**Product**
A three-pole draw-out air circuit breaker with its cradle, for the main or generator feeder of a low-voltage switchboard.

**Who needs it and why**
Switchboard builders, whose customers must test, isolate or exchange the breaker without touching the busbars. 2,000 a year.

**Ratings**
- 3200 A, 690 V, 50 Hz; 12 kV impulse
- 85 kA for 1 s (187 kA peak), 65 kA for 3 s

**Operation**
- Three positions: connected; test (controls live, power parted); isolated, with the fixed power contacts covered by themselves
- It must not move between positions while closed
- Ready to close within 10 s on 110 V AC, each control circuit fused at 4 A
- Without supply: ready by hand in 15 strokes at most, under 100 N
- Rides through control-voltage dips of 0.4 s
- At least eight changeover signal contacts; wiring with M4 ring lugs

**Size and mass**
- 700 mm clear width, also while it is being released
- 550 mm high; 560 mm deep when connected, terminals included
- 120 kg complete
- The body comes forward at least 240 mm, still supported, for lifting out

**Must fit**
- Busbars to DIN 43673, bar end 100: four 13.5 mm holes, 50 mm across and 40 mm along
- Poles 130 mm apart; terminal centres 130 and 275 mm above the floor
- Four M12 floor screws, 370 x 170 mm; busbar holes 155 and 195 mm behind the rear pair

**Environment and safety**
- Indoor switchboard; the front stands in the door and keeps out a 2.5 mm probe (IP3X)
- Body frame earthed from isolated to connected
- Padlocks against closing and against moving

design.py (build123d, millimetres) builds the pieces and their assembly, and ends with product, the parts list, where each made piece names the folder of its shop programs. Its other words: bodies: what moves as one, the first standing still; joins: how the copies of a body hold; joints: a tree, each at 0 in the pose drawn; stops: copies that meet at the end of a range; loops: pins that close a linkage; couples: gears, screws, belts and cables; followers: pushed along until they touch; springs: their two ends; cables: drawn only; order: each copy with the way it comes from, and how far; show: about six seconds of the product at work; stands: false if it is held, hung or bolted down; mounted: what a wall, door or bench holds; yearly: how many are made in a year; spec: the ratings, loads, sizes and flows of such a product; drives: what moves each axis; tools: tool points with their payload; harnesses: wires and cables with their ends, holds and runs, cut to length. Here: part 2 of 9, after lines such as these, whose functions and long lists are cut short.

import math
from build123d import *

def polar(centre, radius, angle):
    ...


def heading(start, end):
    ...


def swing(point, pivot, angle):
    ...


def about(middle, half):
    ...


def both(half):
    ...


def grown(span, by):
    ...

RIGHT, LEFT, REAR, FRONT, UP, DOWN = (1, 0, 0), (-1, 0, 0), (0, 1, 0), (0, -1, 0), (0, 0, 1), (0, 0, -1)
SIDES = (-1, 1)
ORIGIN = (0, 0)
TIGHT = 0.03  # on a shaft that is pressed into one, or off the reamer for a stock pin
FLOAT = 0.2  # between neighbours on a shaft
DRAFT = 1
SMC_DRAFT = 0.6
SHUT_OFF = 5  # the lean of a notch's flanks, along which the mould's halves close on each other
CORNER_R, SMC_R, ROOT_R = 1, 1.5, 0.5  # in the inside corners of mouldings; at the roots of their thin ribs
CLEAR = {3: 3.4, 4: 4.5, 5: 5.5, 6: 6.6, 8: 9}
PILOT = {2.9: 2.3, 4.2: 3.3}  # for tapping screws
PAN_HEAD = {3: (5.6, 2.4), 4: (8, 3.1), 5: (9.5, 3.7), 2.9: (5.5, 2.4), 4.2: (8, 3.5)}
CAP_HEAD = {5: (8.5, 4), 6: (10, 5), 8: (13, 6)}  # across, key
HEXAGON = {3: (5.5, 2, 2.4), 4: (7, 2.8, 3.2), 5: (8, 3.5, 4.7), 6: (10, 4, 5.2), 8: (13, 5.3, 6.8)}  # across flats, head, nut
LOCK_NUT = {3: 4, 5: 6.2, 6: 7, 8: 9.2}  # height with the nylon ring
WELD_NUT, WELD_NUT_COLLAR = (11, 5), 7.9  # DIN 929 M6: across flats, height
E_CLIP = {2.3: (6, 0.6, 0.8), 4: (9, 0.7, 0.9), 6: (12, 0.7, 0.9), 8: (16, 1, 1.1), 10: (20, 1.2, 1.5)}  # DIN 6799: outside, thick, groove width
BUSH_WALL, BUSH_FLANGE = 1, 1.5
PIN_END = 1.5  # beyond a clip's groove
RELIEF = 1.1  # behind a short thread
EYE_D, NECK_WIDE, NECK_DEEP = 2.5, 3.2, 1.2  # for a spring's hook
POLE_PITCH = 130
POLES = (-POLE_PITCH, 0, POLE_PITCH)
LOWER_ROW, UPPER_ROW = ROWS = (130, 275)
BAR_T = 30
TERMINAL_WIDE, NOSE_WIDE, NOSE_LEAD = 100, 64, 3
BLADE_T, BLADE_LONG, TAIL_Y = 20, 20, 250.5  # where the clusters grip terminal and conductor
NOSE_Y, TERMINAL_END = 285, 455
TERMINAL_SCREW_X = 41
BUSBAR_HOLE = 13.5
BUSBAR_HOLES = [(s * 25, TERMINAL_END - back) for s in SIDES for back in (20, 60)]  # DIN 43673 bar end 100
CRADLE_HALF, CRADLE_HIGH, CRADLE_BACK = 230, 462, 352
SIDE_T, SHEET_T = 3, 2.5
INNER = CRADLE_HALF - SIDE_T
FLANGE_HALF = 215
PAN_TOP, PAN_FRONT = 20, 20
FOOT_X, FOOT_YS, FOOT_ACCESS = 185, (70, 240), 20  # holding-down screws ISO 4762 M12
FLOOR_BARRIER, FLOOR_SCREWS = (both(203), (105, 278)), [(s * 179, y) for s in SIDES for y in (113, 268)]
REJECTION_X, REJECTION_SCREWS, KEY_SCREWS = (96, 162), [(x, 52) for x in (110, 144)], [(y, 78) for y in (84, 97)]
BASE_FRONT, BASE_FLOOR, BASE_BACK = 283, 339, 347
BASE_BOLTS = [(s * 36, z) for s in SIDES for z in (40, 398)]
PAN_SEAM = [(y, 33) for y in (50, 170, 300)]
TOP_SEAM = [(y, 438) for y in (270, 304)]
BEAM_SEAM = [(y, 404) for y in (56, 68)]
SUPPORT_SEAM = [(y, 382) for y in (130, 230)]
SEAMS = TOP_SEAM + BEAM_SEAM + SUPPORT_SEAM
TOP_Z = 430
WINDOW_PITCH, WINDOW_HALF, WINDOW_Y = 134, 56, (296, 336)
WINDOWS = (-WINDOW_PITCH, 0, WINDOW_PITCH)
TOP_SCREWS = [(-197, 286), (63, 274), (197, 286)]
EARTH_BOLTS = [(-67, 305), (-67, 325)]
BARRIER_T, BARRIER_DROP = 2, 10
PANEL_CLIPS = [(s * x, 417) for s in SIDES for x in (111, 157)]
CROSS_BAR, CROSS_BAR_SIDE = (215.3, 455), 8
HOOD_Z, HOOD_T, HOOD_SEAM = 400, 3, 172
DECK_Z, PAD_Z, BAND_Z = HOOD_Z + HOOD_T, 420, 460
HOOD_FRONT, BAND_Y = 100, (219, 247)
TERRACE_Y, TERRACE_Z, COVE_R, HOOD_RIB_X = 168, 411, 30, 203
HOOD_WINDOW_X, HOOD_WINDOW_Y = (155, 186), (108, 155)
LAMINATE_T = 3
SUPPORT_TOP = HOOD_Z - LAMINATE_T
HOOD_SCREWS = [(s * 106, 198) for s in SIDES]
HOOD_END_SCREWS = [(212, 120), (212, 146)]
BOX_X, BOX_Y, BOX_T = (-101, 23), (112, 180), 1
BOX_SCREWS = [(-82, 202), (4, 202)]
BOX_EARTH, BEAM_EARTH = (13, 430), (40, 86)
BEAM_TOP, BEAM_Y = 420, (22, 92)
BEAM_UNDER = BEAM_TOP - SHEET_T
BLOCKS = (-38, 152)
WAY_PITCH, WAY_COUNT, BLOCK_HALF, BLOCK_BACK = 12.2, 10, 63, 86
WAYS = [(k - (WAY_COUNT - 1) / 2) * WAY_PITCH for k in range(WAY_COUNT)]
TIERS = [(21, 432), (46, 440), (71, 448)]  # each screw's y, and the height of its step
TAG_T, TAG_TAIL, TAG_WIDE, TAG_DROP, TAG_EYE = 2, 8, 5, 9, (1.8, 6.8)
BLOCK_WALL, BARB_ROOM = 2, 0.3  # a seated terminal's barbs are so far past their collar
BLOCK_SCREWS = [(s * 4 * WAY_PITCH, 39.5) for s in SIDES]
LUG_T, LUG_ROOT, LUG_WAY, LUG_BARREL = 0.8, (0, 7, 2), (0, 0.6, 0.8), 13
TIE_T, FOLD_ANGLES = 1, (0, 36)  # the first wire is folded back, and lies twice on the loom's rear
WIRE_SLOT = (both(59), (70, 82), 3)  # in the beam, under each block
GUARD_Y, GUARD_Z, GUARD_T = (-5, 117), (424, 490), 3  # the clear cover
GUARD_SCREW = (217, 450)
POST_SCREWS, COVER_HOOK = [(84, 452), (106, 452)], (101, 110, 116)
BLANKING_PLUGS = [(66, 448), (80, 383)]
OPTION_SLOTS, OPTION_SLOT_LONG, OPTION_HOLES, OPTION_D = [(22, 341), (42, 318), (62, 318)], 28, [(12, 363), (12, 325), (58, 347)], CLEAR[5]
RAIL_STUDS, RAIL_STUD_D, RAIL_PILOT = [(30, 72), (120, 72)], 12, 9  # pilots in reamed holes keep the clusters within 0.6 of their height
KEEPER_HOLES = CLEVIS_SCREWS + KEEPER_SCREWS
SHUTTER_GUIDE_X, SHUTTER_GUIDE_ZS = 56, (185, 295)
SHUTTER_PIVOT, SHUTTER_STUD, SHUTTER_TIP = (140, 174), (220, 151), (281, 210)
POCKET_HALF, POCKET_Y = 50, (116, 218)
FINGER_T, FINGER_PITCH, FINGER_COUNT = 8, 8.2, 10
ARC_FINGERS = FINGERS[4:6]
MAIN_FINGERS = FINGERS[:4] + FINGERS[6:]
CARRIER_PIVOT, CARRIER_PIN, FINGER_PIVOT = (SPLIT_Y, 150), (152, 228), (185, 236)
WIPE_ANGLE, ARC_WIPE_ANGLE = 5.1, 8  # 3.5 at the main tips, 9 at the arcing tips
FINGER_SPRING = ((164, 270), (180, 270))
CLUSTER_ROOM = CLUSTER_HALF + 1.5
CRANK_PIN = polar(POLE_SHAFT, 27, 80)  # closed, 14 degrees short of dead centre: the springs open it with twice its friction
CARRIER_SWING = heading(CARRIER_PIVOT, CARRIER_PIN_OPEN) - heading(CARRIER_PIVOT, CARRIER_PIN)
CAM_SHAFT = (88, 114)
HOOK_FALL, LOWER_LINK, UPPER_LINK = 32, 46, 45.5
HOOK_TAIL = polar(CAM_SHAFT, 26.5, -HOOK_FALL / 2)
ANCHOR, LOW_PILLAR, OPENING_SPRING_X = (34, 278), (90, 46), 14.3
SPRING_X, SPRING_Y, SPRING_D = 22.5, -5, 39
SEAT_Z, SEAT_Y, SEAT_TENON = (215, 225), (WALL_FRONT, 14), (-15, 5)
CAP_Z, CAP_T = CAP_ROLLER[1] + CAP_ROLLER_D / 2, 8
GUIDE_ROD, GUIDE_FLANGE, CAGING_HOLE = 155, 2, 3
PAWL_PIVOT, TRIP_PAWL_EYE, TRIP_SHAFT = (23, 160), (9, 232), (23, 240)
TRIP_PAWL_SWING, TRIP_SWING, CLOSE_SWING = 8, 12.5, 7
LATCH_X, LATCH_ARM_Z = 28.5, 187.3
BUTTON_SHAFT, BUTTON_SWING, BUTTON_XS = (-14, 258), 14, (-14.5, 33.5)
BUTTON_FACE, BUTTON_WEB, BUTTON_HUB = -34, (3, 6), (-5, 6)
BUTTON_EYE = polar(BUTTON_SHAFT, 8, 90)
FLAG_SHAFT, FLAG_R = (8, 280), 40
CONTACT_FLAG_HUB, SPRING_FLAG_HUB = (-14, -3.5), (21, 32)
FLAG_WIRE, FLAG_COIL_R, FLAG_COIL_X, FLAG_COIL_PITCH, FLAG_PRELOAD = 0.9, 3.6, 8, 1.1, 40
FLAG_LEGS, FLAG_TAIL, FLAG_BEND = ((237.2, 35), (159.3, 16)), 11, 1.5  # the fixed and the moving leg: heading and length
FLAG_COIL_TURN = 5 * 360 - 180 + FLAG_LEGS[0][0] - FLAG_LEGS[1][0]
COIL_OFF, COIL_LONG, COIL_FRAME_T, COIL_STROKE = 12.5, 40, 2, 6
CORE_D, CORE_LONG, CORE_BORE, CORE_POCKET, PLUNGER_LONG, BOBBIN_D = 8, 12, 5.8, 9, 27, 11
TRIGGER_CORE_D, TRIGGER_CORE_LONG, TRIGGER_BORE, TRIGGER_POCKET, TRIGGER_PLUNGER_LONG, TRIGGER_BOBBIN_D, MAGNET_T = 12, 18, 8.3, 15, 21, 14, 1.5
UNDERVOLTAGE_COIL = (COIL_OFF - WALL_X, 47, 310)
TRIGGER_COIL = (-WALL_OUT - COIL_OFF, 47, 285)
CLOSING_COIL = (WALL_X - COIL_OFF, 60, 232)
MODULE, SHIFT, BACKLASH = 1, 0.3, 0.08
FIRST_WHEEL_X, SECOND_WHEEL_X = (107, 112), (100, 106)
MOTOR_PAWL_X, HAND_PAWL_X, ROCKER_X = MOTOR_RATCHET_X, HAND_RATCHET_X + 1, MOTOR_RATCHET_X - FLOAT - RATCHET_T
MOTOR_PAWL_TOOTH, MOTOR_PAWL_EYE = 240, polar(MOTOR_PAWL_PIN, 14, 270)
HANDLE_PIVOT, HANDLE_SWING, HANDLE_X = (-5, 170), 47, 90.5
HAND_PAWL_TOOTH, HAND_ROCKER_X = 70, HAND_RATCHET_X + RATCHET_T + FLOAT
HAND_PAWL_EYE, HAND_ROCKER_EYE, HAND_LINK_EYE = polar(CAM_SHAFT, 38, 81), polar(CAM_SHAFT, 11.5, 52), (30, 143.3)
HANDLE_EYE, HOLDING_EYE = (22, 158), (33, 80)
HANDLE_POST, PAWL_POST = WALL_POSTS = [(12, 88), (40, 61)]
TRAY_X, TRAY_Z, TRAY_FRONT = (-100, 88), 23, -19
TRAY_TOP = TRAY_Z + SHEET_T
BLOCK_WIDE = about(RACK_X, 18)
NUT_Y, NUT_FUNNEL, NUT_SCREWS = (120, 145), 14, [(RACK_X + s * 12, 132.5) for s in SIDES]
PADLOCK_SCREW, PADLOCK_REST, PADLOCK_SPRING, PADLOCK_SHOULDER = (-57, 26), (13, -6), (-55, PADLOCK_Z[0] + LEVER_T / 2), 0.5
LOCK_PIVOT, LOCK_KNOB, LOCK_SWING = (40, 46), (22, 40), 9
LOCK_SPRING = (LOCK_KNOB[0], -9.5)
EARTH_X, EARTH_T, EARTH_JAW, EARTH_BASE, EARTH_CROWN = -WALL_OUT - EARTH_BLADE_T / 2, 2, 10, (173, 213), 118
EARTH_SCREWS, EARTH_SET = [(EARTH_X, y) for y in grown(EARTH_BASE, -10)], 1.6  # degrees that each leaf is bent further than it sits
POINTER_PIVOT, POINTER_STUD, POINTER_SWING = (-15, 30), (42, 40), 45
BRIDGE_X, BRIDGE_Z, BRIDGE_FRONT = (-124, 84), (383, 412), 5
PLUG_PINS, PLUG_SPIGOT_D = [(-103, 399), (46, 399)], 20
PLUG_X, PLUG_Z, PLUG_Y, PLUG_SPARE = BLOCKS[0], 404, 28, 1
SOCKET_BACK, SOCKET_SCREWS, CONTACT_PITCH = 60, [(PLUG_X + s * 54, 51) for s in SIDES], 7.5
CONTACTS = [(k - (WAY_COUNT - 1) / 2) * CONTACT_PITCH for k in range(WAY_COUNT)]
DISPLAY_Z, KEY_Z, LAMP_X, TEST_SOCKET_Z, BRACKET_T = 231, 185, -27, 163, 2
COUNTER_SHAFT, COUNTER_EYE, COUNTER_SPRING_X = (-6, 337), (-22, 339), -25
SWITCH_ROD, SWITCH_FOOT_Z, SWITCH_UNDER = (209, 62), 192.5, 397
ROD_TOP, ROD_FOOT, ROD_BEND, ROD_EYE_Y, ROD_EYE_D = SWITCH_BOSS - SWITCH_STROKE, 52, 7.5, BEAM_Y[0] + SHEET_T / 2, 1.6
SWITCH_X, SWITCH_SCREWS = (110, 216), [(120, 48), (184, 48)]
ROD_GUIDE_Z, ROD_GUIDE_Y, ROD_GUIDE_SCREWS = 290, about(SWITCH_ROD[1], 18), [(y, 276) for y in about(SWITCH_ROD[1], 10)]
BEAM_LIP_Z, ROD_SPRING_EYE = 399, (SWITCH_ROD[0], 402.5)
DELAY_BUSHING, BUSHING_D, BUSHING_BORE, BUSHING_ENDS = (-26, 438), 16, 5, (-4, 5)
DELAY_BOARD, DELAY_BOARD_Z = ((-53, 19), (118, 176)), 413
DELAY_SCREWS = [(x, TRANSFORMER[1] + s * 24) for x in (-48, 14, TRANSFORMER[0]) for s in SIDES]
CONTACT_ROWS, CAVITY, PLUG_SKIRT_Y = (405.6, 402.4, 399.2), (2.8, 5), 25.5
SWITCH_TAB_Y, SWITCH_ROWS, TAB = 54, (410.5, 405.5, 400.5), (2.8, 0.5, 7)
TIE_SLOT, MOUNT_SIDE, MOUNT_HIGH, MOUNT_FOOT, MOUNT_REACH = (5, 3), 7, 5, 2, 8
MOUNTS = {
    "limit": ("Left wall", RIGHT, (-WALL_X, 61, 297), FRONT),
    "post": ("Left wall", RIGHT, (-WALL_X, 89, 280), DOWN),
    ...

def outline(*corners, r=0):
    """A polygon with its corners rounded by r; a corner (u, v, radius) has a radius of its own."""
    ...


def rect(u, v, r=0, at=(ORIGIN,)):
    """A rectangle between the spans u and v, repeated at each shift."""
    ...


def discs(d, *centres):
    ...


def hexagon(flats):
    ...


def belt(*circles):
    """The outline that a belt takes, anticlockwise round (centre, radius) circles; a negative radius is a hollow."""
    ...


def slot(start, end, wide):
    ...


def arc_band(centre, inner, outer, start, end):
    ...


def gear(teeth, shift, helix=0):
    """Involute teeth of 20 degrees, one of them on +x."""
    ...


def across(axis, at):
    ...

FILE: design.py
def pad(axis, span, sketch, draft=0, mode=Mode.ADD):
    """Extrudes a sketch along an axis from one end of the span to the other; with draft it narrows on the way."""
    way = Vector({"x": RIGHT, "y": REAR, "z": UP}[axis]) * math.copysign(1, span[1] - span[0])
    faces = [across(axis, span[0]) * face for face in sketch.faces()]
    faces = [face if face.normal_at().dot(way) > 0 else -face for face in faces]
    extrude(faces, amount=abs(span[1] - span[0]), dir=way, taper=draft, mode=mode)


def pocket(axis, span, sketch, draft=0):
    pad(axis, span, sketch, draft, Mode.SUBTRACT)


def hollow(axis, span, sketch, draft, r):
    """A moulded pocket, rounded where its walls meet its floor."""
    with BuildPart() as core:
        pad(axis, span, sketch, draft)
        fillet([edge for edge in core.edges() if across(axis, span[1]).contains(edge @ 0.5)], r)
    add(core.part, mode=Mode.SUBTRACT)


def edges_at(*points):
    """For each point, the edge whose middle lies nearest."""
    middles = {tuple(edge @ 0.5): edge for edge in edges()}
    return [middles[min(middles, key=lambda middle: math.dist(middle, point))] for point in points]


def blend(roots, r):
    """Rounds the roots of a wall or rib, from left to right."""
    fillet(sorted(roots, key=lambda edge: [round(value, 3) for value in edge @ 0.5]), r)


def boss(axis, span, sketch, draft, r):
    """A moulded pad, rounded where it rises from its floor."""
    pad(axis, span, sketch, draft)
    foot = across(axis, span[0]) * Compound(sketch.edges())
    blend([edge for edge in edges(Select.LAST) if foot.distance_to(edge @ 0.5) < 0.01], r)


def lofted_pocket(axis, span, mouth, floor):
    """A pocket that runs straight from one outline to another, so that each wall has a lean of its own."""
    loft([across(axis, at) * sketch for at, sketch in zip(span, (mouth, floor))], ruled=True, mode=Mode.SUBTRACT)


def shut_off_run(deep):
    return deep * math.tan(math.radians(SHUT_OFF))


def holes(axis, span, d, *centres):
    pocket(axis, span, discs(d, *centres))


def cored(axis, span, d, *centres):
    """Moulded holes: tapered, with their size half way down."""
    pocket(axis, span, discs(d + 0.01 * abs(span[1] - span[0]), *centres), SMC_DRAFT)


def fold(axis, span, corner, legs, t, r=None):
    """Turns the square corner between two sheets into a bend with a relief at each end; legs: the ways they run from it."""
    r = r or t
    centre = (corner[0] + legs[0] * (r + t), corner[1] + legs[1] * (r + t))
    relief = rect(*[(c, c + leg * (r + 1.5 * t)) for c, leg in zip(corner, legs)])
    square = rect((corner[0], centre[0]), (corner[1], centre[1]))
    pocket(axis, (span[0] - t, span[0]), relief)
    pocket(axis, (span[1], span[1] + t), relief)
    pocket(axis, span, square)
    middle = heading(centre, corner)
    pad(axis, span, arc_band(centre, r, r + t, middle - 45, middle + 45))


def turned(*steps, start=0, bore=0, lead=0.4):
    """Revolves (diameter, length) steps about z, from start upward, with both ends chamfered."""
    z, profile = start, []
    for d, long in steps:
        profile += [(d / 2, z), (d / 2, z + long)]
        z += long
    if lead:
        first, last = profile[0][0], profile[-1][0]
        profile = [(first - lead, start), (first, start + lead), *profile[1:-1], (last, z - lead), (last - lead, z)]
    revolve(Plane.XZ * outline((bore / 2, start), *profile, (bore / 2, z)), Axis.Z)


def tooth_lead(teeth, helix):
    return math.pi * MODULE * teeth / math.sin(math.radians(helix))


def helical_teeth(teeth, shift, helix, span):
    """Right-handed about z for a positive helix; a tooth stands on +x where the first wheel begins."""
    twist = 360 / tooth_lead(teeth, helix)
    section = Pos(0, 0, span[0]) * Rot(0, 0, twist * (span[0] - FIRST_WHEEL_X[0])) * gear(teeth, shift, helix).face()
    add(Solid.extrude_linear_with_rotation(section, (0, 0, span[0]), (0, 0, span[1] - span[0]), twist * (span[1] - span[0])))


def clip_end(d, groove):
    """The steps at the end of a pin that takes an E-clip."""
    return [(groove, E_CLIP[groove][2]), (d, PIN_END)]


def spigot(d, long):
    """The steps of a threaded end, from its tip to the relief at the shoulder."""
    return [(d, long - RELIEF), (round(0.78 * d, 1), RELIEF)]


def necks(d, *places):
    """Grooves in a pin along z, which keep the hooks of springs."""
    for z in places:
        revolve(Plane.XZ * rect((d / 2 - NECK_DEEP, d), about(z, NECK_WIDE / 2)), Axis.Z, mode=Mode.SUBTRACT)


def other_hand(part):
    with BuildPart() as piece:
        add(mirror(part, Plane.YZ, mode=Mode.PRIVATE))
    return piece.part


# Places


def facing(way, x, y, z, turn=0):
    """A place whose z points the given way."""
    return Plane((x, y, z), x_dir=REAR if way[0] else RIGHT, z_dir=way).location * Rot(0, 0, turn)


def outward(s, x, point):
    """On the left (s = -1) or right (1) at x from the middle, pointing away from it."""
    return facing((s, 0, 0), s * x, *point)


def on_axis(x, point, turn=0):
    return facing(RIGHT, x, *point, turn)


def swung(pivot, angle):
    return Pos(0, *pivot) * Rot(angle, 0, 0) * Pos(0, -pivot[0], -pivot[1])


def pair(x, t):
    """Where the left and the right of two plates begin, whose inner faces are x from the middle."""
    return (-x - t, x)


def strung(ends):
    return Plane(ends[0], z_dir=Vector(ends[1]) - Vector(ends[0])).location


def between(x, start, end, off_start=0, off_end=0):
    """The ends of a spring that lies at x between two pins of the given radii."""
    angle = heading(start, end)
    return ((x, *polar(start, off_start, angle)), (x, *polar(end, -off_end, angle)))


def on_carrier(point):
    return swing(point, CARRIER_PIVOT, CARRIER_SWING)


def wipe_of(x):
    """The two long fingers in the middle of each pole follow the fixed contact further than the others."""
    return ARC_WIPE_ANGLE if min(abs(x - pole) for pole in POLES) < FINGER_PITCH else WIPE_ANGLE


def on_finger(x, point):
    return on_carrier(swing(point, FINGER_PIVOT, -wipe_of(x)))


def finger_place(x):
    return Pos(x, 0) * swung(CARRIER_PIVOT, CARRIER_SWING) * swung(FINGER_PIVOT, -wipe_of(x))


def upright(x, y, low, high):
    return ((x, y, low), (x, y, high))


def link_place(x, start, end):
    return on_axis(x, start, heading(start, end))


def terminal_place(block, way, tier, lift=0):
    return Pos(BLOCKS[block] + WAYS[way], TIERS[tier][0], TIERS[tier][1] + lift)


def mount_place(name):
    _, face, point, toward = MOUNTS[name]
    return Plane(point, x_dir=toward, z_dir=face).location


def mount_screws(piece):
    """The holes for a piece's tie mounts, as points of a sketch across the face that they stand on."""
    screws = [(face, Vector(point) + Vector(toward) * MOUNT_REACH) for on, face, point, toward in MOUNTS.values() if on == piece]
    return [tuple(value for value, along in zip(screw, face) if not along) for face, screw in screws]


FLAG_COIL = (FLAG_COIL_X, FLAG_COIL_X + FLAG_COIL_PITCH * FLAG_COIL_TURN / 360)
FLAG_HUBS = [CONTACT_FLAG_HUB, (FLAG_COIL_X - 1, FLAG_COIL_X + 6), SPRING_FLAG_HUB]
FLAG_LEG_ROOTS = [polar(FLAG_SHAFT, FLAG_COIL_R, way + 90 * s) for s, (way, _) in zip(SIDES, FLAG_LEGS)]
FLAG_LEG_TIPS = [(x, *polar(root, long, way)) for x, root, (way, long) in zip((FLAG_COIL[0], FLAG_COIL[1] + FLAG_TAIL), FLAG_LEG_ROOTS, FLAG_LEGS)]

# Coil springs: wire, outside diameter, active coils, free length, ends; then each copy's two bodies and two ends
MAIN_XS, ARC_XS = [[pole + x for pole in POLES for x in group] for group in (MAIN_FINGERS, ARC_FINGERS)]
FINGER_XS = MAIN_XS + ARC_XS
FINGER_SPRINGS = [(f"carrier {round(x / POLE_PITCH) + 2}", f"finger {k}",
                   between(x, on_carrier(FINGER_SPRING[0]), on_finger(x, FINGER_SPRING[1]), 0.05, 3.1 * math.tan(math.radians(wipe_of(x) + 1))))
                  for k, x in enumerate(FINGER_XS, 1)]
POCKET_FLOOR = COIL_FRAME_T + CORE_LONG - CORE_POCKET
PLUNGER_ROOM = CORE_POCKET + COIL_STROKE
UNDERVOLTAGE_TOP, TRIGGER_TOP = UNDERVOLTAGE_COIL[2] + COIL_LONG, TRIGGER_COIL[2] + COIL_LONG - MAGNET_T
SPRINGS = {
    # 11.6 N/mm: 0.24 kN each discharged, 0.58 kN charged, 24 J from the pair; closing takes 13 J
    "Closing spring": (5, SPRING_D, 14, 151, "closed", [("spring cap", "breaker", upright(s * SPRING_X, SPRING_Y, *grown((CAP_Z + CAP_T, SEAT_Z[0]), -GUIDE_FLANGE)))
                                                        for s in SIDES]),
    "Contact spring": (1.1, 6.2, 10, 23, "closed", FINGER_SPRINGS[:len(MAIN_XS)]),
    "Arcing spring": (1.1, 6.2, 10, 23, "closed", FINGER_SPRINGS[len(MAIN_XS):]),
    # 87 N each when closed, 18 N when open: with the carriers' weight 1.1 N m, against 0.7 that dampers and trigger push back
    "Opening spring": (1.6, 11.5, 25, 52, "hooks", [("breaker", "pole shaft", between(s * OPENING_SPRING_X, ANCHOR, CRANK_PIN, 5.7, 6.2)) for s in SIDES]),
    "Reset spring": (1, 8, 28, 41, "hooks", [("hook", "breaker", between(0, swing(HOOK_TAIL, CAM_SHAFT, HOOK_FALL), LOW_PILLAR, 7.4, 5.5))]),
    "Handle spring": (1.2, 10, 28, 50, "hooks", [("handle", "breaker", between(HANDLE_X + 3.5, HANDLE_EYE, HANDLE_POST, 5.7, 4.6))]),
    "Pawl spring": (0.6, 6, 54, 42, "hooks", [("holding pawl", "hand link", between(HAND_PAWL_X + 1.5, HOLDING_EYE, HAND_LINK_EYE, 4.4, 4.5))]),
    "Hand pawl spring": (0.5, 5, 20, 18, "hooks", [("hand pawl", "hand rocker", between(HAND_ROCKER_X + 2.4, HAND_PAWL_EYE, HAND_ROCKER_EYE, 0, 6.5))]),
    "Motor pawl spring": (0.5, 5, 36, 27, "hooks", [("motor pawl", "breaker", between(MOTOR_PAWL_X + 2.5, MOTOR_PAWL_EYE, PAWL_POST, 4.3, 4))]),
    "Latch spring": (0.6, 6, 84, 60, "hooks", [("closing latch", "breaker", between(LATCH_X + 1.5, (46, LATCH_ARM_Z), ANCHOR, 0.4, 5))]),
    "Trip pawl spring": (0.5, 5, 32, 24, "hooks", [("trip pawl", "breaker", between(0, swing(TRIP_PAWL_EYE, PAWL_PIVOT, -TRIP_PAWL_SWING), BUTTON_SHAFT, 3.6, 2.5))]),
    "Trip shaft spring": (0.5, 5, 28, 22, "hooks", [("trip shaft", "breaker", between(UNDERVOLTAGE_COIL[0], (ANCHOR[0], TRIP_SHAFT[1]), ANCHOR, 1.5, 5))]),
    "Button spring": (0.5, 5, 36, 27, "hooks", [(body, "breaker", between(x + sum(BUTTON_WEB) / 2, BUTTON_EYE, ANCHOR, 3.1, 5))
                                                for body, x in zip(("off button", "on button"), BUTTON_XS)]),
    "Counter spring": (0.5, 7.5, 12, 18, "hooks", [("counter", "contact flag", between(COUNTER_SPRING_X, COUNTER_EYE, polar(FLAG_SHAFT, FLAG_R, 140), 3.6))]),
    "Pointer spring": (0.6, 6, 50, 40, "hooks", [("pointer", "breaker", ((5, 37.2, TRAY_TOP + 3.2), (-20.4, 94.3, TRAY_TOP + 3.2)))]),
    "Lock spring": (0.6, 6, 6, 17, "closed", [("breaker", "lock lever", upright(*LOCK_SPRING, TRAY_TOP, LOCK_KNOB[1] - 2))]),
    "Padlock spring": (0.6, 8, 6, 21, "closed", [("breaker", "padlock slide", [(PADLOCK_SPRING[0], y, PADLOCK_SPRING[1]) for y in (TRAY_FRONT + SHEET_T, PADLOCK_SHOULDER)])]),
    # The pair seats the plug with 60 N at TEST
    "Plug spring": (1.8, 25, 5, 68, "closed", [("breaker", "plug", ((x, BRIDGE_FRONT + SHEET_T, z), (x, PLUG_Y - BRACKET_T, z))) for x, z in PLUG_PINS]),
    # It carries the rod's weight, so that a shock does not work the switch
    "Rod spring": (0.6, 6, 275, 176, "hooks", [("switch rod", "cradle", upright(SWITCH_ROD[0], ROD_EYE_Y, SWITCH_FOOT_Z + 2.5, BEAM_LIP_Z))]),
    "Plunger spring": (0.6, 5.5, 8, 19, "closed", [
        ("undervoltage", "breaker", upright(*UNDERVOLTAGE_COIL[:2], UNDERVOLTAGE_TOP - POCKET_FLOOR - PLUNGER_ROOM, UNDERVOLTAGE_TOP - POCKET_FLOOR))]),
    "Closing coil spring": (0.4, 5.5, 8, 21, "closed", [
        ("breaker", "closing coil", upright(*CLOSING_COIL[:2], CLOSING_COIL[2] + POCKET_FLOOR, CLOSING_COIL[2] + POCKET_FLOOR + PLUNGER_ROOM))]),
    # 38 N set and 27 N as the pawl goes free: 650 N mm on the trip shaft, whose half moon needs 300 under a short circuit's 390 N
    "Trigger spring": (1, 8, 10, 28, "closed", [
        ("trigger", "breaker", upright(*TRIGGER_COIL[:2], TRIGGER_TOP - POCKET_FLOOR - TRIGGER_POCKET, TRIGGER_TOP - POCKET_FLOOR))]),
}


# Standard parts


def make_pan_screw(d, long):
    head, high = PAN_HEAD[d]
    point = (0.1 * d, 0.8 * d) if d in PILOT else (0.38 * d, 0.12 * d)
    with BuildPart() as screw:
        shank = [(0, -long), (point[0], -long), (d / 2, point[1] - long), (d / 2, 0)]
        revolve(Plane.XZ * outline(*shank, (head / 2, 0), (head / 2, high, 0.55 * high), (0, high)), Axis.Z)
        pocket("z", (high, high / 2), rect(both(head / 4), both(d / 10)))
        pocket("z", (high, high / 2), rect(both(d / 10), both(head / 4)))
    return screw.part


def make_cap_screw(d, long):
    head, key = CAP_HEAD[d]
    with BuildPart() as screw:
        turned((d, long), (head, d), start=-long, lead=d / 10)
        pocket("z", (d, 0.45 * d), hexagon(key))
    return screw.part


def make_button_screw(long):
    """ISO 7380 M6."""
    head, high = 10.5, 3.3
    with BuildPart() as screw:
        revolve(Plane.XZ * outline((0, -long), (3, -long, 0.6), (3, 0), (head / 2, 0), (head / 2, high, 2.7), (0, high)), Axis.Z)
        pocket("z", (high, 1.2), hexagon(4))
    return screw.part


def make_hex_bolt(d, long):
    flats, high, _ = HEXAGON[d]
    with BuildPart() as bolt:
        pad("z", (-long, 0), discs(d))
        pad("z", (0, high), hexagon(flats))
    return bolt.part


def make_nut(d):
    flats, _, high = HEXAGON[d]
    with BuildPart() as nut:
        pad("z", (0, high), hexagon(flats))
        holes("z", (0, high), d)
    return nut.part


def make_lock_nut(d):
    flats, _, high = HEXAGON[d]
    with BuildPart() as nut:
        pad("z", (0, high), hexagon(flats))
        pad("z", (high, LOCK_NUT[d]), discs(0.94 * flats), 20)
        holes("z", (0, LOCK_NUT[d]), d)
    return nut.part


def make_weld_nut():
    flats, high = WELD_NUT
    with BuildPart() as nut:
        pad("z", (0, high), hexagon(flats))
        pad("z", (0, -0.4), discs(WELD_NUT_COLLAR))
        holes("z", (-0.4, high), 6)
    return nut.part


def make_ring(bore, outside, long):
    with BuildPart() as ring:
        turned((outside, long), bore=bore, lead=0)
    return ring.part


def make_bush(bore, long):
    return make_ring(bore, bore + 2 * BUSH_WALL, long)


def make_dowel(d, long):
    with BuildPart() as dowel:
        turned((d, long), lead=0.3)
    return dowel.part


def make_spring_pin(d, long):
    with BuildPart() as pin:
        turned((d + 0.08, long), bore=0.6 * d, lead=0.3)
        pocket("z", (0, long), rect((0, d), both(0.2)))
    return pin.part


def make_clip(groove):
    outside, thick, _ = E_CLIP[groove]
    with BuildPart() as clip:
        turned((outside, thick), bore=groove, lead=0)
        pocket("z", (0, thick), rect((0, outside), both(0.42 * groove)))
    return clip.part


def make_circlip():
    with BuildPart() as clip:
        turned((29, 1.2), bore=23.9, lead=0)
        pad("z", (0, 1.2), discs(4.4, (14.2, 3.2), (14.2, -3.2)))
        holes("z", (0, 1.2), 2, (14.2, 3.2), (14.2, -3.2))
        pocket("z", (0, 1.2), rect((0, 20), both(1.5)))
    return clip.part


def make_spring(name):
    wire, outside, *_, fitted = SPRINGS[name]
    return make_ring(outside - 2 * wire, outside, math.dist(*fitted[0][2]))


def springs(name):
    spring = make_spring(name)
    return [strung(ends) * spring for *_, ends in SPRINGS[name][-1]]

# Cradle


def side_plate():
    web = (INNER, CRADLE_HALF)
    tab_y = GUARD_Y[0] + GUARD_T
    with BuildPart() as plate:
        pad("x", web, outline((5, 0), (CRADLE_BACK, 0), (CRADLE_BACK, 432, 4), (326, CRADLE_HIGH, 4), (tab_y, CRADLE_HIGH), (tab_y, 390),
                              (5, 178, 4), (30, 163, 4), (80, 163, 4), (80, 114, 4), (5, 114, 4)))
        pad("z", (0, SIDE_T), outline((CRADLE_HALF, 5), (CRADLE_HALF, CRADLE_BACK), (165, CRADLE_BACK, 4), (165, 12, 4), (185, -30, 4),
                                      (220, -30, 4), (220, 5)))
        fold("y", (5, CRADLE_BACK), (CRADLE_HALF, 0), (-1, 1), SIDE_T)
        pad("y", (tab_y, tab_y + SIDE_T), rect((208, CRADLE_HALF), (438, CRADLE_HIGH)))
        fold("z", (438, CRADLE_HIGH), (CRADLE_HALF, tab_y), (-1, 1), SIDE_T)
        holes("y", (tab_y, tab_y + SIDE_T), 5, GUARD_SCREW)
        holes("z", (0, SIDE_T), 14, *[(FOOT_X, y) for y in FOOT_YS])
        # Lifting eyes, vents and sight holes
        holes("x", web, 22, (190, 443), (102, 195))
        holes("x", web, 8.5, (263, 451), (117, 160))
        pocket("x", web, slot((38, 383), (38, 425), 20))
        pocket("x", web, slot((82, 399), (82, 433), 12))
        pocket("x", web, rect((76, 128), (234, 270), 3))
        pocket("x", web, rect((136, 168), (188, 212), 3))
        pocket("x", web, slot((232, 240), (268, 240), 6))
        holes("x", web, CLEAR[5], *PAN_SEAM, *SEAMS, *ROD_GUIDE_SCREWS)
        holes("x", web, CLEAR[4], CROSS_BAR, *POST_SCREWS)
        holes("x", web, RAIL_PILOT, *RAIL_STUDS)
        holes("x", web, CLEAR[6], *KEEPER_HOLES)
        holes("x", web, 5.1, SHUTTER_PIVOT)
    return plate.part


def make_right_side_plate():
    with BuildPart() as plate:
        add(side_plate())
        for y, z in OPTION_SLOTS:
            pocket("x", (INNER, CRADLE_HALF), slot((y, z), (y, z + OPTION_SLOT_LONG), OPTION_D))
    return plate.part


def make_left_side_plate():
    with BuildPart() as plate:
        add(other_hand(side_plate()))
        holes("x", (-CRADLE_HALF, -INNER), 6, *BLANKING_PLUGS)
        holes("x", (-CRADLE_HALF, -INNER), OPTION_D, *OPTION_HOLES)
    return plate.part


def make_blanking_plug():
    with BuildPart() as plug:
        turned((6 + TIGHT, SIDE_T), (11, 3), start=-SIDE_T, lead=0.8)
    return plug.part


def make_pan():
    under, back = PAN_TOP - SHEET_T, BASE_BACK + SHEET_T
    floor = (under, PAN_TOP)
    with BuildPart() as pan:
        pad("z", floor, rect(both(INNER), (30, 340)))
        pad("z", floor, rect(both(FLANGE_HALF), (PAN_FRONT, back)))
        for s in SIDES:
            pad("x", (s * INNER, s * (INNER - SHEET_T)), rect((30, 340), (under, 42)))
            fold("y", (30, 340), (s * INNER, under), (-s, 1), SHEET_T)
        pad("y", (BASE_BACK, back), rect(both(FLANGE_HALF), (under, 54)))
        fold("x", both(FLANGE_HALF), (back, under), (-1, 1), SHEET_T)
        pad("y", (PAN_FRONT, PAN_FRONT + SHEET_T), rect(both(FLANGE_HALF), (4, PAN_TOP)))
        fold("x", both(FLANGE_HALF), (PAN_FRONT, PAN_TOP), (1, -1), SHEET_T)
        holes("x", both(INNER), CLEAR[5], *PAN_SEAM)
        holes("y", (BASE_BACK, back), CLEAR[8], *[(pole + x, z) for pole in POLES for x, z in BASE_BOLTS[::2]])
        holes("z", floor, FOOT_ACCESS, *[(s * FOOT_X, y) for s in SIDES for y in FOOT_YS])
        holes("z", floor, CLEAR[6], *NUT_SCREWS, *EARTH_SCREWS)
        holes("z", floor, 5.1, POINTER_STUD)
        holes("z", floor, 4, *FLOOR_SCREWS)
        holes("z", floor, CLEAR[4], *REJECTION_SCREWS, (-138, 32))
        holes("z", floor, 7, (-115, 70))
    return pan.part


def make_floor_barrier():
    thick, front = (0, BARRIER_T), FLOOR_BARRIER[1][0] - 5
    with BuildPart() as sheet:
        pad("z", thick, rect(*FLOOR_BARRIER, 3))
        pocket("z", thick, rect(grown(BLOCK_WIDE, 2), (front, NUT_Y[1] + 2), 2))
        pocket("z", thick, rect(about(EARTH_X, EARTH_JAW + 4), grown(EARTH_BASE, 2), 2))
        holes("z", thick, FOOT_ACCESS, *[(s * FOOT_X, FOOT_YS[1]) for s in SIDES])
        holes("z", thick, CLEAR[4], *FLOOR_SCREWS)
    return sheet.part


def make_rejection_plate():
    """Its fence stops a breaker of another rating, whose key is longer."""
    (left, right), floor, fence = REJECTION_X, (PAN_TOP, PAN_TOP + SHEET_T), (44, 70)
    with BuildPart() as plate:
        pad("z", floor, outline((left, -8, 3), (right, -8, 3), (right, fence[1]), (left, fence[1], 3)))
        pad("x", (right - SHEET_T, right), outline((fence[0], PAN_TOP), (fence[1], PAN_TOP), (fence[1], 48, 3), (fence[0], 48, 3)))
        fold("y", fence, (right, PAN_TOP), (-1, 1), SHEET_T)
        holes("z", floor, 4, *REJECTION_SCREWS)
    return plate.part


def make_top_plate():
    back = BASE_BACK + SHEET_T
    deck = (TOP_Z - SHEET_T, TOP_Z)
    windows = [(x, 0) for x in WINDOWS]
    with BuildPart() as plate:
        pad("z", deck, rect(both(INNER), (254, 340)))
        pad("z", deck, rect(both(FLANGE_HALF), (254, back)))
        for s in SIDES:
            pad("x", (s * INNER, s * (INNER - SHEET_T)), outline((254, deck[0]), (318, deck[0]), (318, 444, 3), (254, 444, 3)))
            fold("y", (254, 318), (s * INNER, deck[0]), (-s, 1), SHEET_T)
            pocket("z", deck, rect((s * FLANGE_HALF, s * CRADLE_HALF), (318, 323)))
        pad("y", (BASE_BACK, back), rect(both(FLANGE_HALF), (385, TOP_Z)))
        fold("x", both(FLANGE_HALF), (back, TOP_Z), (-1, -1), SHEET_T)
        pocket("z", deck, rect(both(WINDOW_HALF), WINDOW_Y, at=windows))
        pocket("z", deck, rect(both(WINDOW_HALF - 7), (286, 300), 2, at=windows))
        pad("z", deck, rect(both(10.5), (280, 315), 3))
        holes("x", both(INNER), 5, *TOP_SEAM)
        holes("y", (BASE_BACK, back), CLEAR[8], *[(pole + x, z) for pole in POLES for x, z in BASE_BOLTS[1::2]])
        holes("y", (BASE_BACK, back), 4.8, *PANEL_CLIPS)
        holes("z", deck, 7.5, *[(s * x, 268) for s in SIDES for x in (49, 200)])
        holes("z", deck, 5.5, *[(s * WINDOW_PITCH, 279) for s in SIDES])
        holes("z", deck, 4, *TOP_SCREWS)
        holes("z", deck, WELD_NUT_COLLAR + 0.1, *EARTH_BOLTS)  # weld nuts DIN 929, for lugs M6
    return plate.part


def make_window_edging():
    half, (front, back) = WINDOW_HALF - 0.1, grown(WINDOW_Y, -0.1)
    with BuildPart() as edging:
        pad("z", (0, BARRIER_DROP), outline((-half - 3, front - 1), (-half + 7, front - 1), (-half + 7, back - 6), (half - 7, back - 6),
                                            (half - 7, front - 1), (half + 3, front - 1), (half + 3, back + 3), (-half - 3, back + 3)), DRAFT)
        pad("z", (BARRIER_DROP, 17), outline((-half, front), (-half + 6, front), (-half + 6, back - 5), (half - 6, back - 5),
                                             (half - 6, front), (half, front), (half, back), (-half, back)), DRAFT)
        pocket("z", (17, 14), rect(both(22), about(back, 10)), DRAFT)
    return edging.part


def make_top_barrier():
    with BuildPart() as sheet:
        pad("z", (-BARRIER_T, 0), rect(both(FLANGE_HALF), (256, 343), 3))
        holes("z", (-BARRIER_T, 0), CLEAR[4], *TOP_SCREWS)
    return sheet.part


def make_rear_barrier():
    with BuildPart() as sheet:
        pad("y", (0, BARRIER_T), rect(both(224), (320, 432), 3))
        holes("y", (0, BARRIER_T), 22, *[(pole + x, z) for pole in POLES for x, z in BASE_BOLTS[1::2]])
        holes("y", (0, BARRIER_T), CLEAR[5], *PANEL_CLIPS)
    return sheet.part


def make_panel_clip():
    """Its split stem snaps in behind the plate."""
    grip = BARRIER_T + SHEET_T
    with BuildPart() as clip:
        pad("y", (0, 5), rect(both(9), (-6, 18), 1.5))
        revolve(outline((0, 0), (2.35, 0), (2.35, -grip), (2.8, -grip), (1.6, -grip - 3), (0, -grip - 3)), Axis.Y)
        pocket("z", both(3), rect(both(0.6), (-0.5, -grip - 3)))
    return clip.part


def make_terminal_base():
    """One pole's rear insulator, with a shroud round each terminal"""
    wall, rib = (BASE_FLOOR, BASE_BACK), 6
    lower, upper = [about(row, CLUSTER_ROOM) for row in ROWS]
    with BuildPart() as base:
        pad("y", (BASE_BACK, BASE_FRONT), rect(both(63), (23, 413), 4), SMC_DRAFT)
        for bay in ((29, lower[0] - rib), lower, (lower[1] + rib, upper[0] - rib), upper, (upper[1] + rib, 408)):
            hollow("y", (BASE_FRONT, BASE_FLOOR), rect(both(POCKET_HALF + 1), bay, 4), SMC_DRAFT, SMC_R)
        for row in ROWS:
            pocket("y", wall, rect(both(NOSE_WIDE / 2 + 0.5), about(row, BAR_T / 2 + 0.3)), SMC_DRAFT)
        pocket("y", wall, discs(CLEAR[8], *BASE_BOLTS, *[(s * TERMINAL_SCREW_X, row) for s in SIDES for row in ROWS]), SMC_DRAFT)
        cored("y", (BASE_FRONT, BASE_FRONT + 13), PILOT[4.2], *[(s * SHUTTER_GUIDE_X, z) for s in SIDES for z in SHUTTER_GUIDE_ZS])
    return base.part


def make_terminal():
    """Busbar palm outside, blade for the finger cluster inside"""
    nose, palm = NOSE_WIDE / 2, TERMINAL_WIDE / 2
    with BuildPart() as terminal:
        pad("z", both(BAR_T / 2), outline((-nose, NOSE_Y), (nose, NOSE_Y), (nose, BASE_BACK), (palm, BASE_BACK), (palm, TERMINAL_END),
                                          (-palm, TERMINAL_END), (-palm, BASE_BACK), (-nose, BASE_BACK)))
        for s in SIDES:
            pocket("x", both(nose), rect((NOSE_Y, NOSE_Y + BLADE_LONG), (s * BLADE_T / 2, s * BAR_T / 2)))
        chamfer(terminal.edges().filter_by(Axis.X).group_by(Axis.Y)[0], NOSE_LEAD)
        holes("z", both(BAR_T / 2), BUSBAR_HOLE, *BUSBAR_HOLES)
        holes("y", (BASE_BACK, BASE_BACK + 16), 8, *[(s * TERMINAL_SCREW_X, 0) for s in SIDES])
    return terminal.part


def make_cross_bar():
    with BuildPart() as bar:
        pad("x", both(INNER), rect(both(CROSS_BAR_SIDE / 2), both(CROSS_BAR_SIDE / 2)))
        for s in SIDES:
            holes("x", (s * INNER, s * (INNER - 11)), 4)
    return bar.part


# Arc hood


def make_hood_support():
    """An angle about its own middle, so that it serves both sides"""
    middle = sum(y for y, _ in SUPPORT_SEAM) / 2
    with BuildPart() as support:
        pad("z", (SUPPORT_TOP - SHEET_T, SUPPORT_TOP), rect((203, INNER), both(68)))
        pad("x", (INNER - SHEET_T, INNER), rect(both(68), (374, SUPPORT_TOP)))
        fold("y", both(68), (INNER, SUPPORT_TOP), (-1, -1), SHEET_T)
        holes("x", (INNER - SHEET_T, INNER), 5, *[(y - middle, z) for y, z in SUPPORT_SEAM])
        holes("z", (SUPPORT_TOP - SHEET_T, SUPPORT_TOP), CLEAR[4], *[(x, s * (y - middle)) for x, y in HOOD_END_SCREWS for s in SIDES])
    return support.part


def make_arc_barrier():
    with BuildPart() as sheet:
        pad("z", (0, LAMINATE_T), rect(both(INNER - 1), (HOOD_FRONT + 1, 276), 3))
        holes("z", (0, LAMINATE_T), CLEAR[4], *HOOD_SCREWS, *[(s * x, y) for s in SIDES for x, y in HOOD_END_SCREWS])
    return sheet.part


def terrace(wide, inset=0):
    """The step at each side of the hood, which sweeps up into the band; inset by a wall, the hollow under it."""
    top, corner = TERRACE_Z - inset, BAND_Y[0] + 6 + inset
    with BuildPart() as step:
        pad("z", (DECK_Z - inset, PAD_Z + 5), rect(grown(wide, -inset), (TERRACE_Y + inset, BAND_Y[0] + (0 if inset else 1))), 0.8)
        pocket("x", grown(wide, 1), outline((HOOD_FRONT, top), (corner, top, COVE_R + inset), (corner, BAND_Z), (HOOD_FRONT, BAND_Z)))
        if inset:
            fillet([edge for edge in step.edges() if edge.center().Z > DECK_Z], CORNER_R)
    return step.part


def make_hood():
    half = HOOD_SEAM - 0.2
    with BuildPart() as hood:
        pad("z", (HOOD_Z, DECK_Z), rect(both(half), (HOOD_FRONT, BAND_Y[1])))
        boss("z", (DECK_Z, PAD_Z), rect(both(152), (182, BAND_Y[0] + 6), 4), 5, CORNER_R)
        fillet(hood.edges().group_by(Axis.Z)[-1], 1.5)
        pad("z", (DECK_Z, BAND_Z), rect(both(half), BAND_Y), SMC_DRAFT)
        fillet(edges_at((0, BAND_Y[0], PAD_Z)), 0.8)
        for wide in ((-half, -149.5), (149.5, half)):
            add(terrace(wide))
            add(terrace(wide, HOOD_T), mode=Mode.SUBTRACT)
        hollow("z", (HOOD_Z, BAND_Z - HOOD_T), rect(both(half - HOOD_T), grown(BAND_Y, -HOOD_T), 1.9), DRAFT, 0.8)
        hollow("z", (HOOD_Z, PAD_Z - HOOD_T), rect(both(149.5), (185, BAND_Y[0] + 0.5), 1.8), 3, 0.8)
        for s in SIDES:
            pocket("z", (HOOD_Z, DECK_Z), rect([s * x for x in HOOD_WINDOW_X], HOOD_WINDOW_Y, 4))
        boss("z", (PAD_Z - HOOD_T, HOOD_Z), discs(9, *HOOD_SCREWS, *BOX_SCREWS), DRAFT, ROOT_R)
        cored("z", (HOOD_Z, PAD_Z - HOOD_T), PILOT[4.2], *HOOD_SCREWS)
        cored("z", (PAD_Z, PAD_Z - 17), PILOT[4.2], *BOX_SCREWS)
        boss("z", (DECK_Z, DELAY_BOARD_Z), discs(6.6, *DELAY_SCREWS), DRAFT, ROOT_R)
        cored("z", (DELAY_BOARD_Z, DECK_Z), PILOT[2.9], *DELAY_SCREWS)
    return hood.part


def hood_rib(inset=0):
    """The buttress that leans against the band; inset by a wall, the hollow under it."""
    wide, top, back = about(HOOD_RIB_X, 8 - inset), 437 - inset, BAND_Y[0] + (0 if inset else 1.5)
    with BuildPart() as rib:
        pad("z", (TERRACE_Z - 1 - inset, BAND_Z), rect(wide, (TERRACE_Y + 1 + inset, BAND_Y[0] + 20)), 4 if inset else 5)
        pocket("x", grown(wide, 1), outline((TERRACE_Y + inset / 2 - 1, TERRACE_Z - 5 - inset), (198 + inset / 2, top, 20 - inset), (BAND_Y[1], top),
                                            (BAND_Y[1], BAND_Z), (TERRACE_Y - 1, BAND_Z)))
        crest = [edge for edge in rib.edges() if edge.center().Z > TERRACE_Z and edge.center().Y < BAND_Y[0] + 10 and abs(edge.center().X - HOOD_RIB_X) > 1]
        fillet(crest, 4.5 - inset)
        pocket("x", grown(wide, 1), outline((back, HOOD_Z), (BAND_Y[1], HOOD_Z), (BAND_Y[1], BAND_Z), (back - 1, BAND_Z)))
    return rib.part


def make_right_hood_end():
    """Its low terrace lets a hook reach the side plate's lifting eye."""
    wide = (HOOD_SEAM + 0.2, INNER - 0.3)
    with BuildPart() as end:
        pad("z", (HOOD_Z, DECK_Z), rect(grown(wide, 0.1), (HOOD_FRONT, BAND_Y[1] + 0.1)), DRAFT)
        boss("z", (DECK_Z, PAD_Z), rect((198, 225), (106, 160), 8), 5, CORNER_R)
        fillet(end.edges().group_by(Axis.Z)[-1], 3)
        pad("z", (DECK_Z, BAND_Z), rect(wide, BAND_Y), SMC_DRAFT)
        add(terrace(wide))
        fillet(edges_at((sum(wide) / 2, TERRACE_Y, DECK_Z)), CORNER_R)
        add(hood_rib())
        blend(end.edges(Select.NEW), CORNER_R)
        add(terrace(wide, HOOD_T), mode=Mode.SUBTRACT)
        add(hood_rib(HOOD_T), mode=Mode.SUBTRACT)
        hollow("z", (HOOD_Z, BAND_Z - HOOD_T), rect(grown(wide, -HOOD_T), grown(BAND_Y, -HOOD_T), 2), 1.1, 0.8)
        hollow("z", (HOOD_Z, PAD_Z - HOOD_T), rect((201, 222), (109, 157), 5), 5, 1)
        pocket("z", (HOOD_Z, DECK_Z), rect(HOOD_WINDOW_X, HOOD_WINDOW_Y, 4))
        boss("z", (PAD_Z - HOOD_T, HOOD_Z), discs(9, *HOOD_END_SCREWS), DRAFT, ROOT_R)
        cored("z", (HOOD_Z, PAD_Z - HOOD_T), PILOT[4.2], *HOOD_END_SCREWS)
    return end.part


def make_left_hood_end():
    return other_hand(make_right_hood_end())


def make_delay_box():
    (left, right), (front, back), t = BOX_X, BOX_Y, BOX_T
    long, short = grown(BOX_X, -3), grown(BOX_Y, -3)
    with BuildPart() as box:
        pad("z", (BAND_Z - t, BAND_Z), rect(long, BOX_Y))
        pad("z", (BAND_Z - t, BAND_Z), rect(BOX_X, short))
        pad("y", (front, front + t), rect(long, (DECK_Z, BAND_Z)))
        fold("x", long, (front, BAND_Z), (1, -1), t)
        pad("y", (back - t, back), rect(long, (PAD_Z, BAND_Z)))
        fold("x", long, (back, BAND_Z), (-1, -1), t)
        pad("z", (PAD_Z, PAD_Z + t), outline((long[0], back - t), (long[1], back - t), (long[1], 209, 3), (long[0], 209, 3)))
        fold("x", long, (back - t, PAD_Z), (1, 1), t)
        for x, s in ((left, 1), (right, -1)):
            pad("x", (x, x + s * t), rect(short, (DECK_Z + 6, BAND_Z)))
            fold("y", short, (x, BAND_Z), (s, -1), t)
        holes("z", (PAD_Z, PAD_Z + t), CLEAR[4], *BOX_SCREWS)
        holes("y", (front, front + t), BUSHING_D, DELAY_BUSHING)
        holes("y", (front, front + t), CLEAR[4], BOX_EARTH)
    return box.part


# Control terminals


def make_terminal_beam():
    deck, (front, back) = (BEAM_UNDER, BEAM_TOP), BEAM_Y
    with BuildPart() as beam:
        pad("z", deck, rect(both(INNER), (32, back)))
        for s in SIDES:
            pad("x", (s * INNER, s * (INNER - SHEET_T)), rect((32, back), (395, BEAM_TOP)))
            fold("y", (32, back), (s * INNER, BEAM_TOP), (-s, -1), SHEET_T)
        for lip in ((-213, -130), (92, 213)):
            pad("z", deck, rect(lip, (front, 32)))
            pad("y", (front, front + SHEET_T), rect(lip, (BEAM_LIP_Z, BEAM_TOP)))
            fold("x", lip, (front, BEAM_TOP), (1, -1), SHEET_T)
        holes("x", both(INNER), 5, *BEAM_SEAM)
        holes("y", (front, front + SHEET_T), 4.5, (-187, 407), (-165, 407), (150, 407), (183, 407))
        holes("y", (front, front + SHEET_T), EYE_D, ROD_SPRING_EYE)  # the switch rod's spring hooks in here
        for gap in ((-207, -106), (30, 84)):
            pocket("z", deck, rect(gap, (65, 71), 1))
        holes("z", deck, 5.5, (-209, 80), (-197, 80), (-185, 80), (57, 80), (81, 80))
        holes("z", deck, CLEAR[4], *[(block + x, y) for block in BLOCKS for x, y in BLOCK_SCREWS])
        holes("z", deck, 4, *SOCKET_SCREWS, *SWITCH_SCREWS, BEAM_EARTH)
        pocket("z", deck, rect(*WIRE_SLOT, at=[(block, 0) for block in BLOCKS]))
        holes("z", deck, 3, *mount_screws("Terminal beam"))
    return beam.part


def make_terminal_block():
    """Ten ways on each of three steps, with a barrier between the ways; a collar under each way grips its terminal's tail."""
    wall, grip = BLOCK_WALL, grown((TAG_TAIL, TAG_TAIL + TAG_T), -TIGHT)
    barriers = [((k - WAY_COUNT / 2) * WAY_PITCH, 0) for k in range(WAY_COUNT + 1)]
    front, back, lane = TIERS[0][0] - 10, BLOCK_BACK - 1.5, 5
    with BuildPart() as block:
        pad("z", (TIERS[0][1], 458), rect(both(WAY_PITCH / 2 - lane), (front, back), at=barriers), SMC_DRAFT)
        pocket("x", both(BLOCK_HALF), outline((front - 1, 440), (66, 459), (front - 1, 459)))
        foot = BEAM_TOP
        for k, (y, top) in enumerate(TIERS):
            pad("z", (foot, top), rect(both(BLOCK_HALF - 0.3 * k), (y - 11, BLOCK_BACK - 0.3 * k), 0.8), DRAFT)
            foot = top
        # The barriers' roots on treads and risers, and the foot of each riser
        risers = [(y - 11, low, high) for (_, low), (y, high) in zip(TIERS, TIERS[1:])]
        roots = [(x + s * lane, y, z) for x in WAYS for s in SIDES for y, z in TIERS + [(y, (low + high) / 2) for y, low, high in risers]]
        fillet(edges_at(*roots, *[(x, y, low) for x in WAYS for y, low, _ in risers]), ROOT_R)
        foot = BEAM_TOP
        for k, (y, top) in enumerate(TIERS):
            hollow("z", (foot - 1, top - wall), rect(both(BLOCK_HALF - wall - 0.3 * k), (y - 11 + wall, BLOCK_BACK - wall - 0.3 * k), 1), DRAFT, 0.6)
            foot, ways = top - wall, [(x, y) for x in WAYS]
            holes("z", (foot, top), CLEAR[4], *ways)
            pad("z", (foot, foot - wall), rect(both(TAG_WIDE / 2 + 1.4), about(TAG_TAIL, TAG_T + 1.2), 0.8, at=ways), DRAFT)
            pocket("z", (foot, top), rect(both(TAG_WIDE / 2), (TAG_TAIL - TAG_T, grip[1]), at=ways))
            pocket("z", (foot - wall, foot), rect(both(TAG_WIDE / 2), grip, at=ways))
        pad("z", (TIERS[1][1] - wall, BEAM_TOP), discs(8, *BLOCK_SCREWS), SMC_DRAFT)
        cored("z", (BEAM_TOP, TIERS[1][1] - wall - 1), PILOT[4.2], *BLOCK_SCREWS)
    return block.part


def make_control_terminal():
    """A tapped pad whose tail passes down through the block; two barbs catch under the collar, and the wire is soldered into its eye."""
    with BuildPart() as tag:
        pad("z", (0, TAG_T), rect(both(4.5), (-5, 4.5), 1))
        pad("z", (0, TAG_T), rect(both(TAG_WIDE / 2), (0, TAG_TAIL + TAG_T)))
        pad("y", (TAG_TAIL, TAG_TAIL + TAG_T), rect(both(TAG_WIDE / 2), (-TAG_DROP, TAG_T)))
        fold("x", both(TAG_WIDE / 2), (TAG_TAIL + TAG_T, TAG_T), (-1, -1), TAG_T)
        barb = [(TAG_WIDE / 2 + 0.3, -2 * BLOCK_WALL - BARB_ROOM), (TAG_WIDE / 2, -7)]
        pad("y", (TAG_TAIL, TAG_TAIL + TAG_T), outline(*barb, *[(-x, z) for x, z in barb[::-1]]))
        holes("z", (0, TAG_T), 4)
        holes("y", (TAG_TAIL, TAG_TAIL + TAG_T), TAG_EYE[0], (0, -TAG_EYE[1]))
    return tag.part


def make_ring_lug():
    with BuildPart() as lug:
        pad("z", (0, LUG_T), belt((ORIGIN, 4), ((0, 7), 2)))
        holes("z", (0, LUG_T), 4.3)
        extrude(Plane(LUG_ROOT, z_dir=LUG_WAY) * discs(6), amount=LUG_BARREL)
    return lug.part


def make_cable_tie(bundle):
    with BuildPart() as tie:
        turned((bundle + 2 * TIE_T, 3.6), start=-1.8, bore=bundle, lead=0)
        pad("z", both(2.5), rect(both(2.5), (bundle / 2 + 0.3, bundle / 2 + 4.5), 0.6))
    return tie.part


def make_clear_cover():
    (front, back), (low, top), notch = GUARD_Y, GUARD_Z, COVER_HOOK[1] - 1
    half = [(CRADLE_HALF, front), (CRADLE_HALF, notch, 2), (INNER - 10, notch, 2), (INNER - 10, back, 3)]
    with BuildPart() as cover:
        pad("z", (top - GUARD_T, top), outline(*half, *[(-x, *rest) for x, *rest in half[::-1]]))
        pad("y", (front, front + GUARD_T), outline((-CRADLE_HALF, top), (-CRADLE_HALF, low, 5), (CRADLE_HALF, low, 5), (CRADLE_HALF, top)))
        fold("x", both(CRADLE_HALF), (front, top), (1, -1), GUARD_T)
        holes("y", (front, front + GUARD_T), CLEAR[5], *[(s * GUARD_SCREW[0], GUARD_SCREW[1]) for s in SIDES])
    return cover.part


def make_cover_rest():
    """The clear cover slides in under its hook."""
    (nose, throat, back), under, over = COVER_HOOK, GUARD_Z[1] - GUARD_T, GUARD_Z[1] + 2 * FLOAT
    with BuildPart() as rest:
        pad("x", (0, 8), outline((76, 444), (back, 444), (back, over + 5), (nose, over + 5), (nose, over), (throat, over, 0.5), (throat, under, 0.5), (96, under),
                                 (96, 466, 4), (76, 462), r=2))
        holes("x", (0, 8), PILOT[4.2], *POST_SCREWS)
    return rest.part


def contact_cavities(face, way):
    holes("y", (face, face + way * CAVITY[1]), CAVITY[0], *[(PLUG_X + x, z) for x in CONTACTS for z in CONTACT_ROWS])


def push_on_tabs(axis, face, places):
    """Tabs 2.8 x 0.5 to IEC 61210"""
    wide, thick, long = TAB
    pad(axis, (face, face + long), rect(both(wide / 2), both(thick / 2), at=places))


def make_control_socket():
    with BuildPart() as socket:
        pad("y", (40, SOCKET_BACK), rect(about(PLUG_X, 44), (396, BEAM_UNDER)))
        pad("z", (BEAM_UNDER - 4, BEAM_UNDER), rect(about(PLUG_X, 60), about(SOCKET_SCREWS[0][1], 6), 2))
        pocket("y", (40, 50), rect(about(PLUG_X, 41.3), about(PLUG_Z, 6.3)))
        holes("z", (BEAM_UNDER - 4, BEAM_UNDER), CLEAR[4], *SOCKET_SCREWS)
        contact_cavities(SOCKET_BACK, -1)
    return socket.part
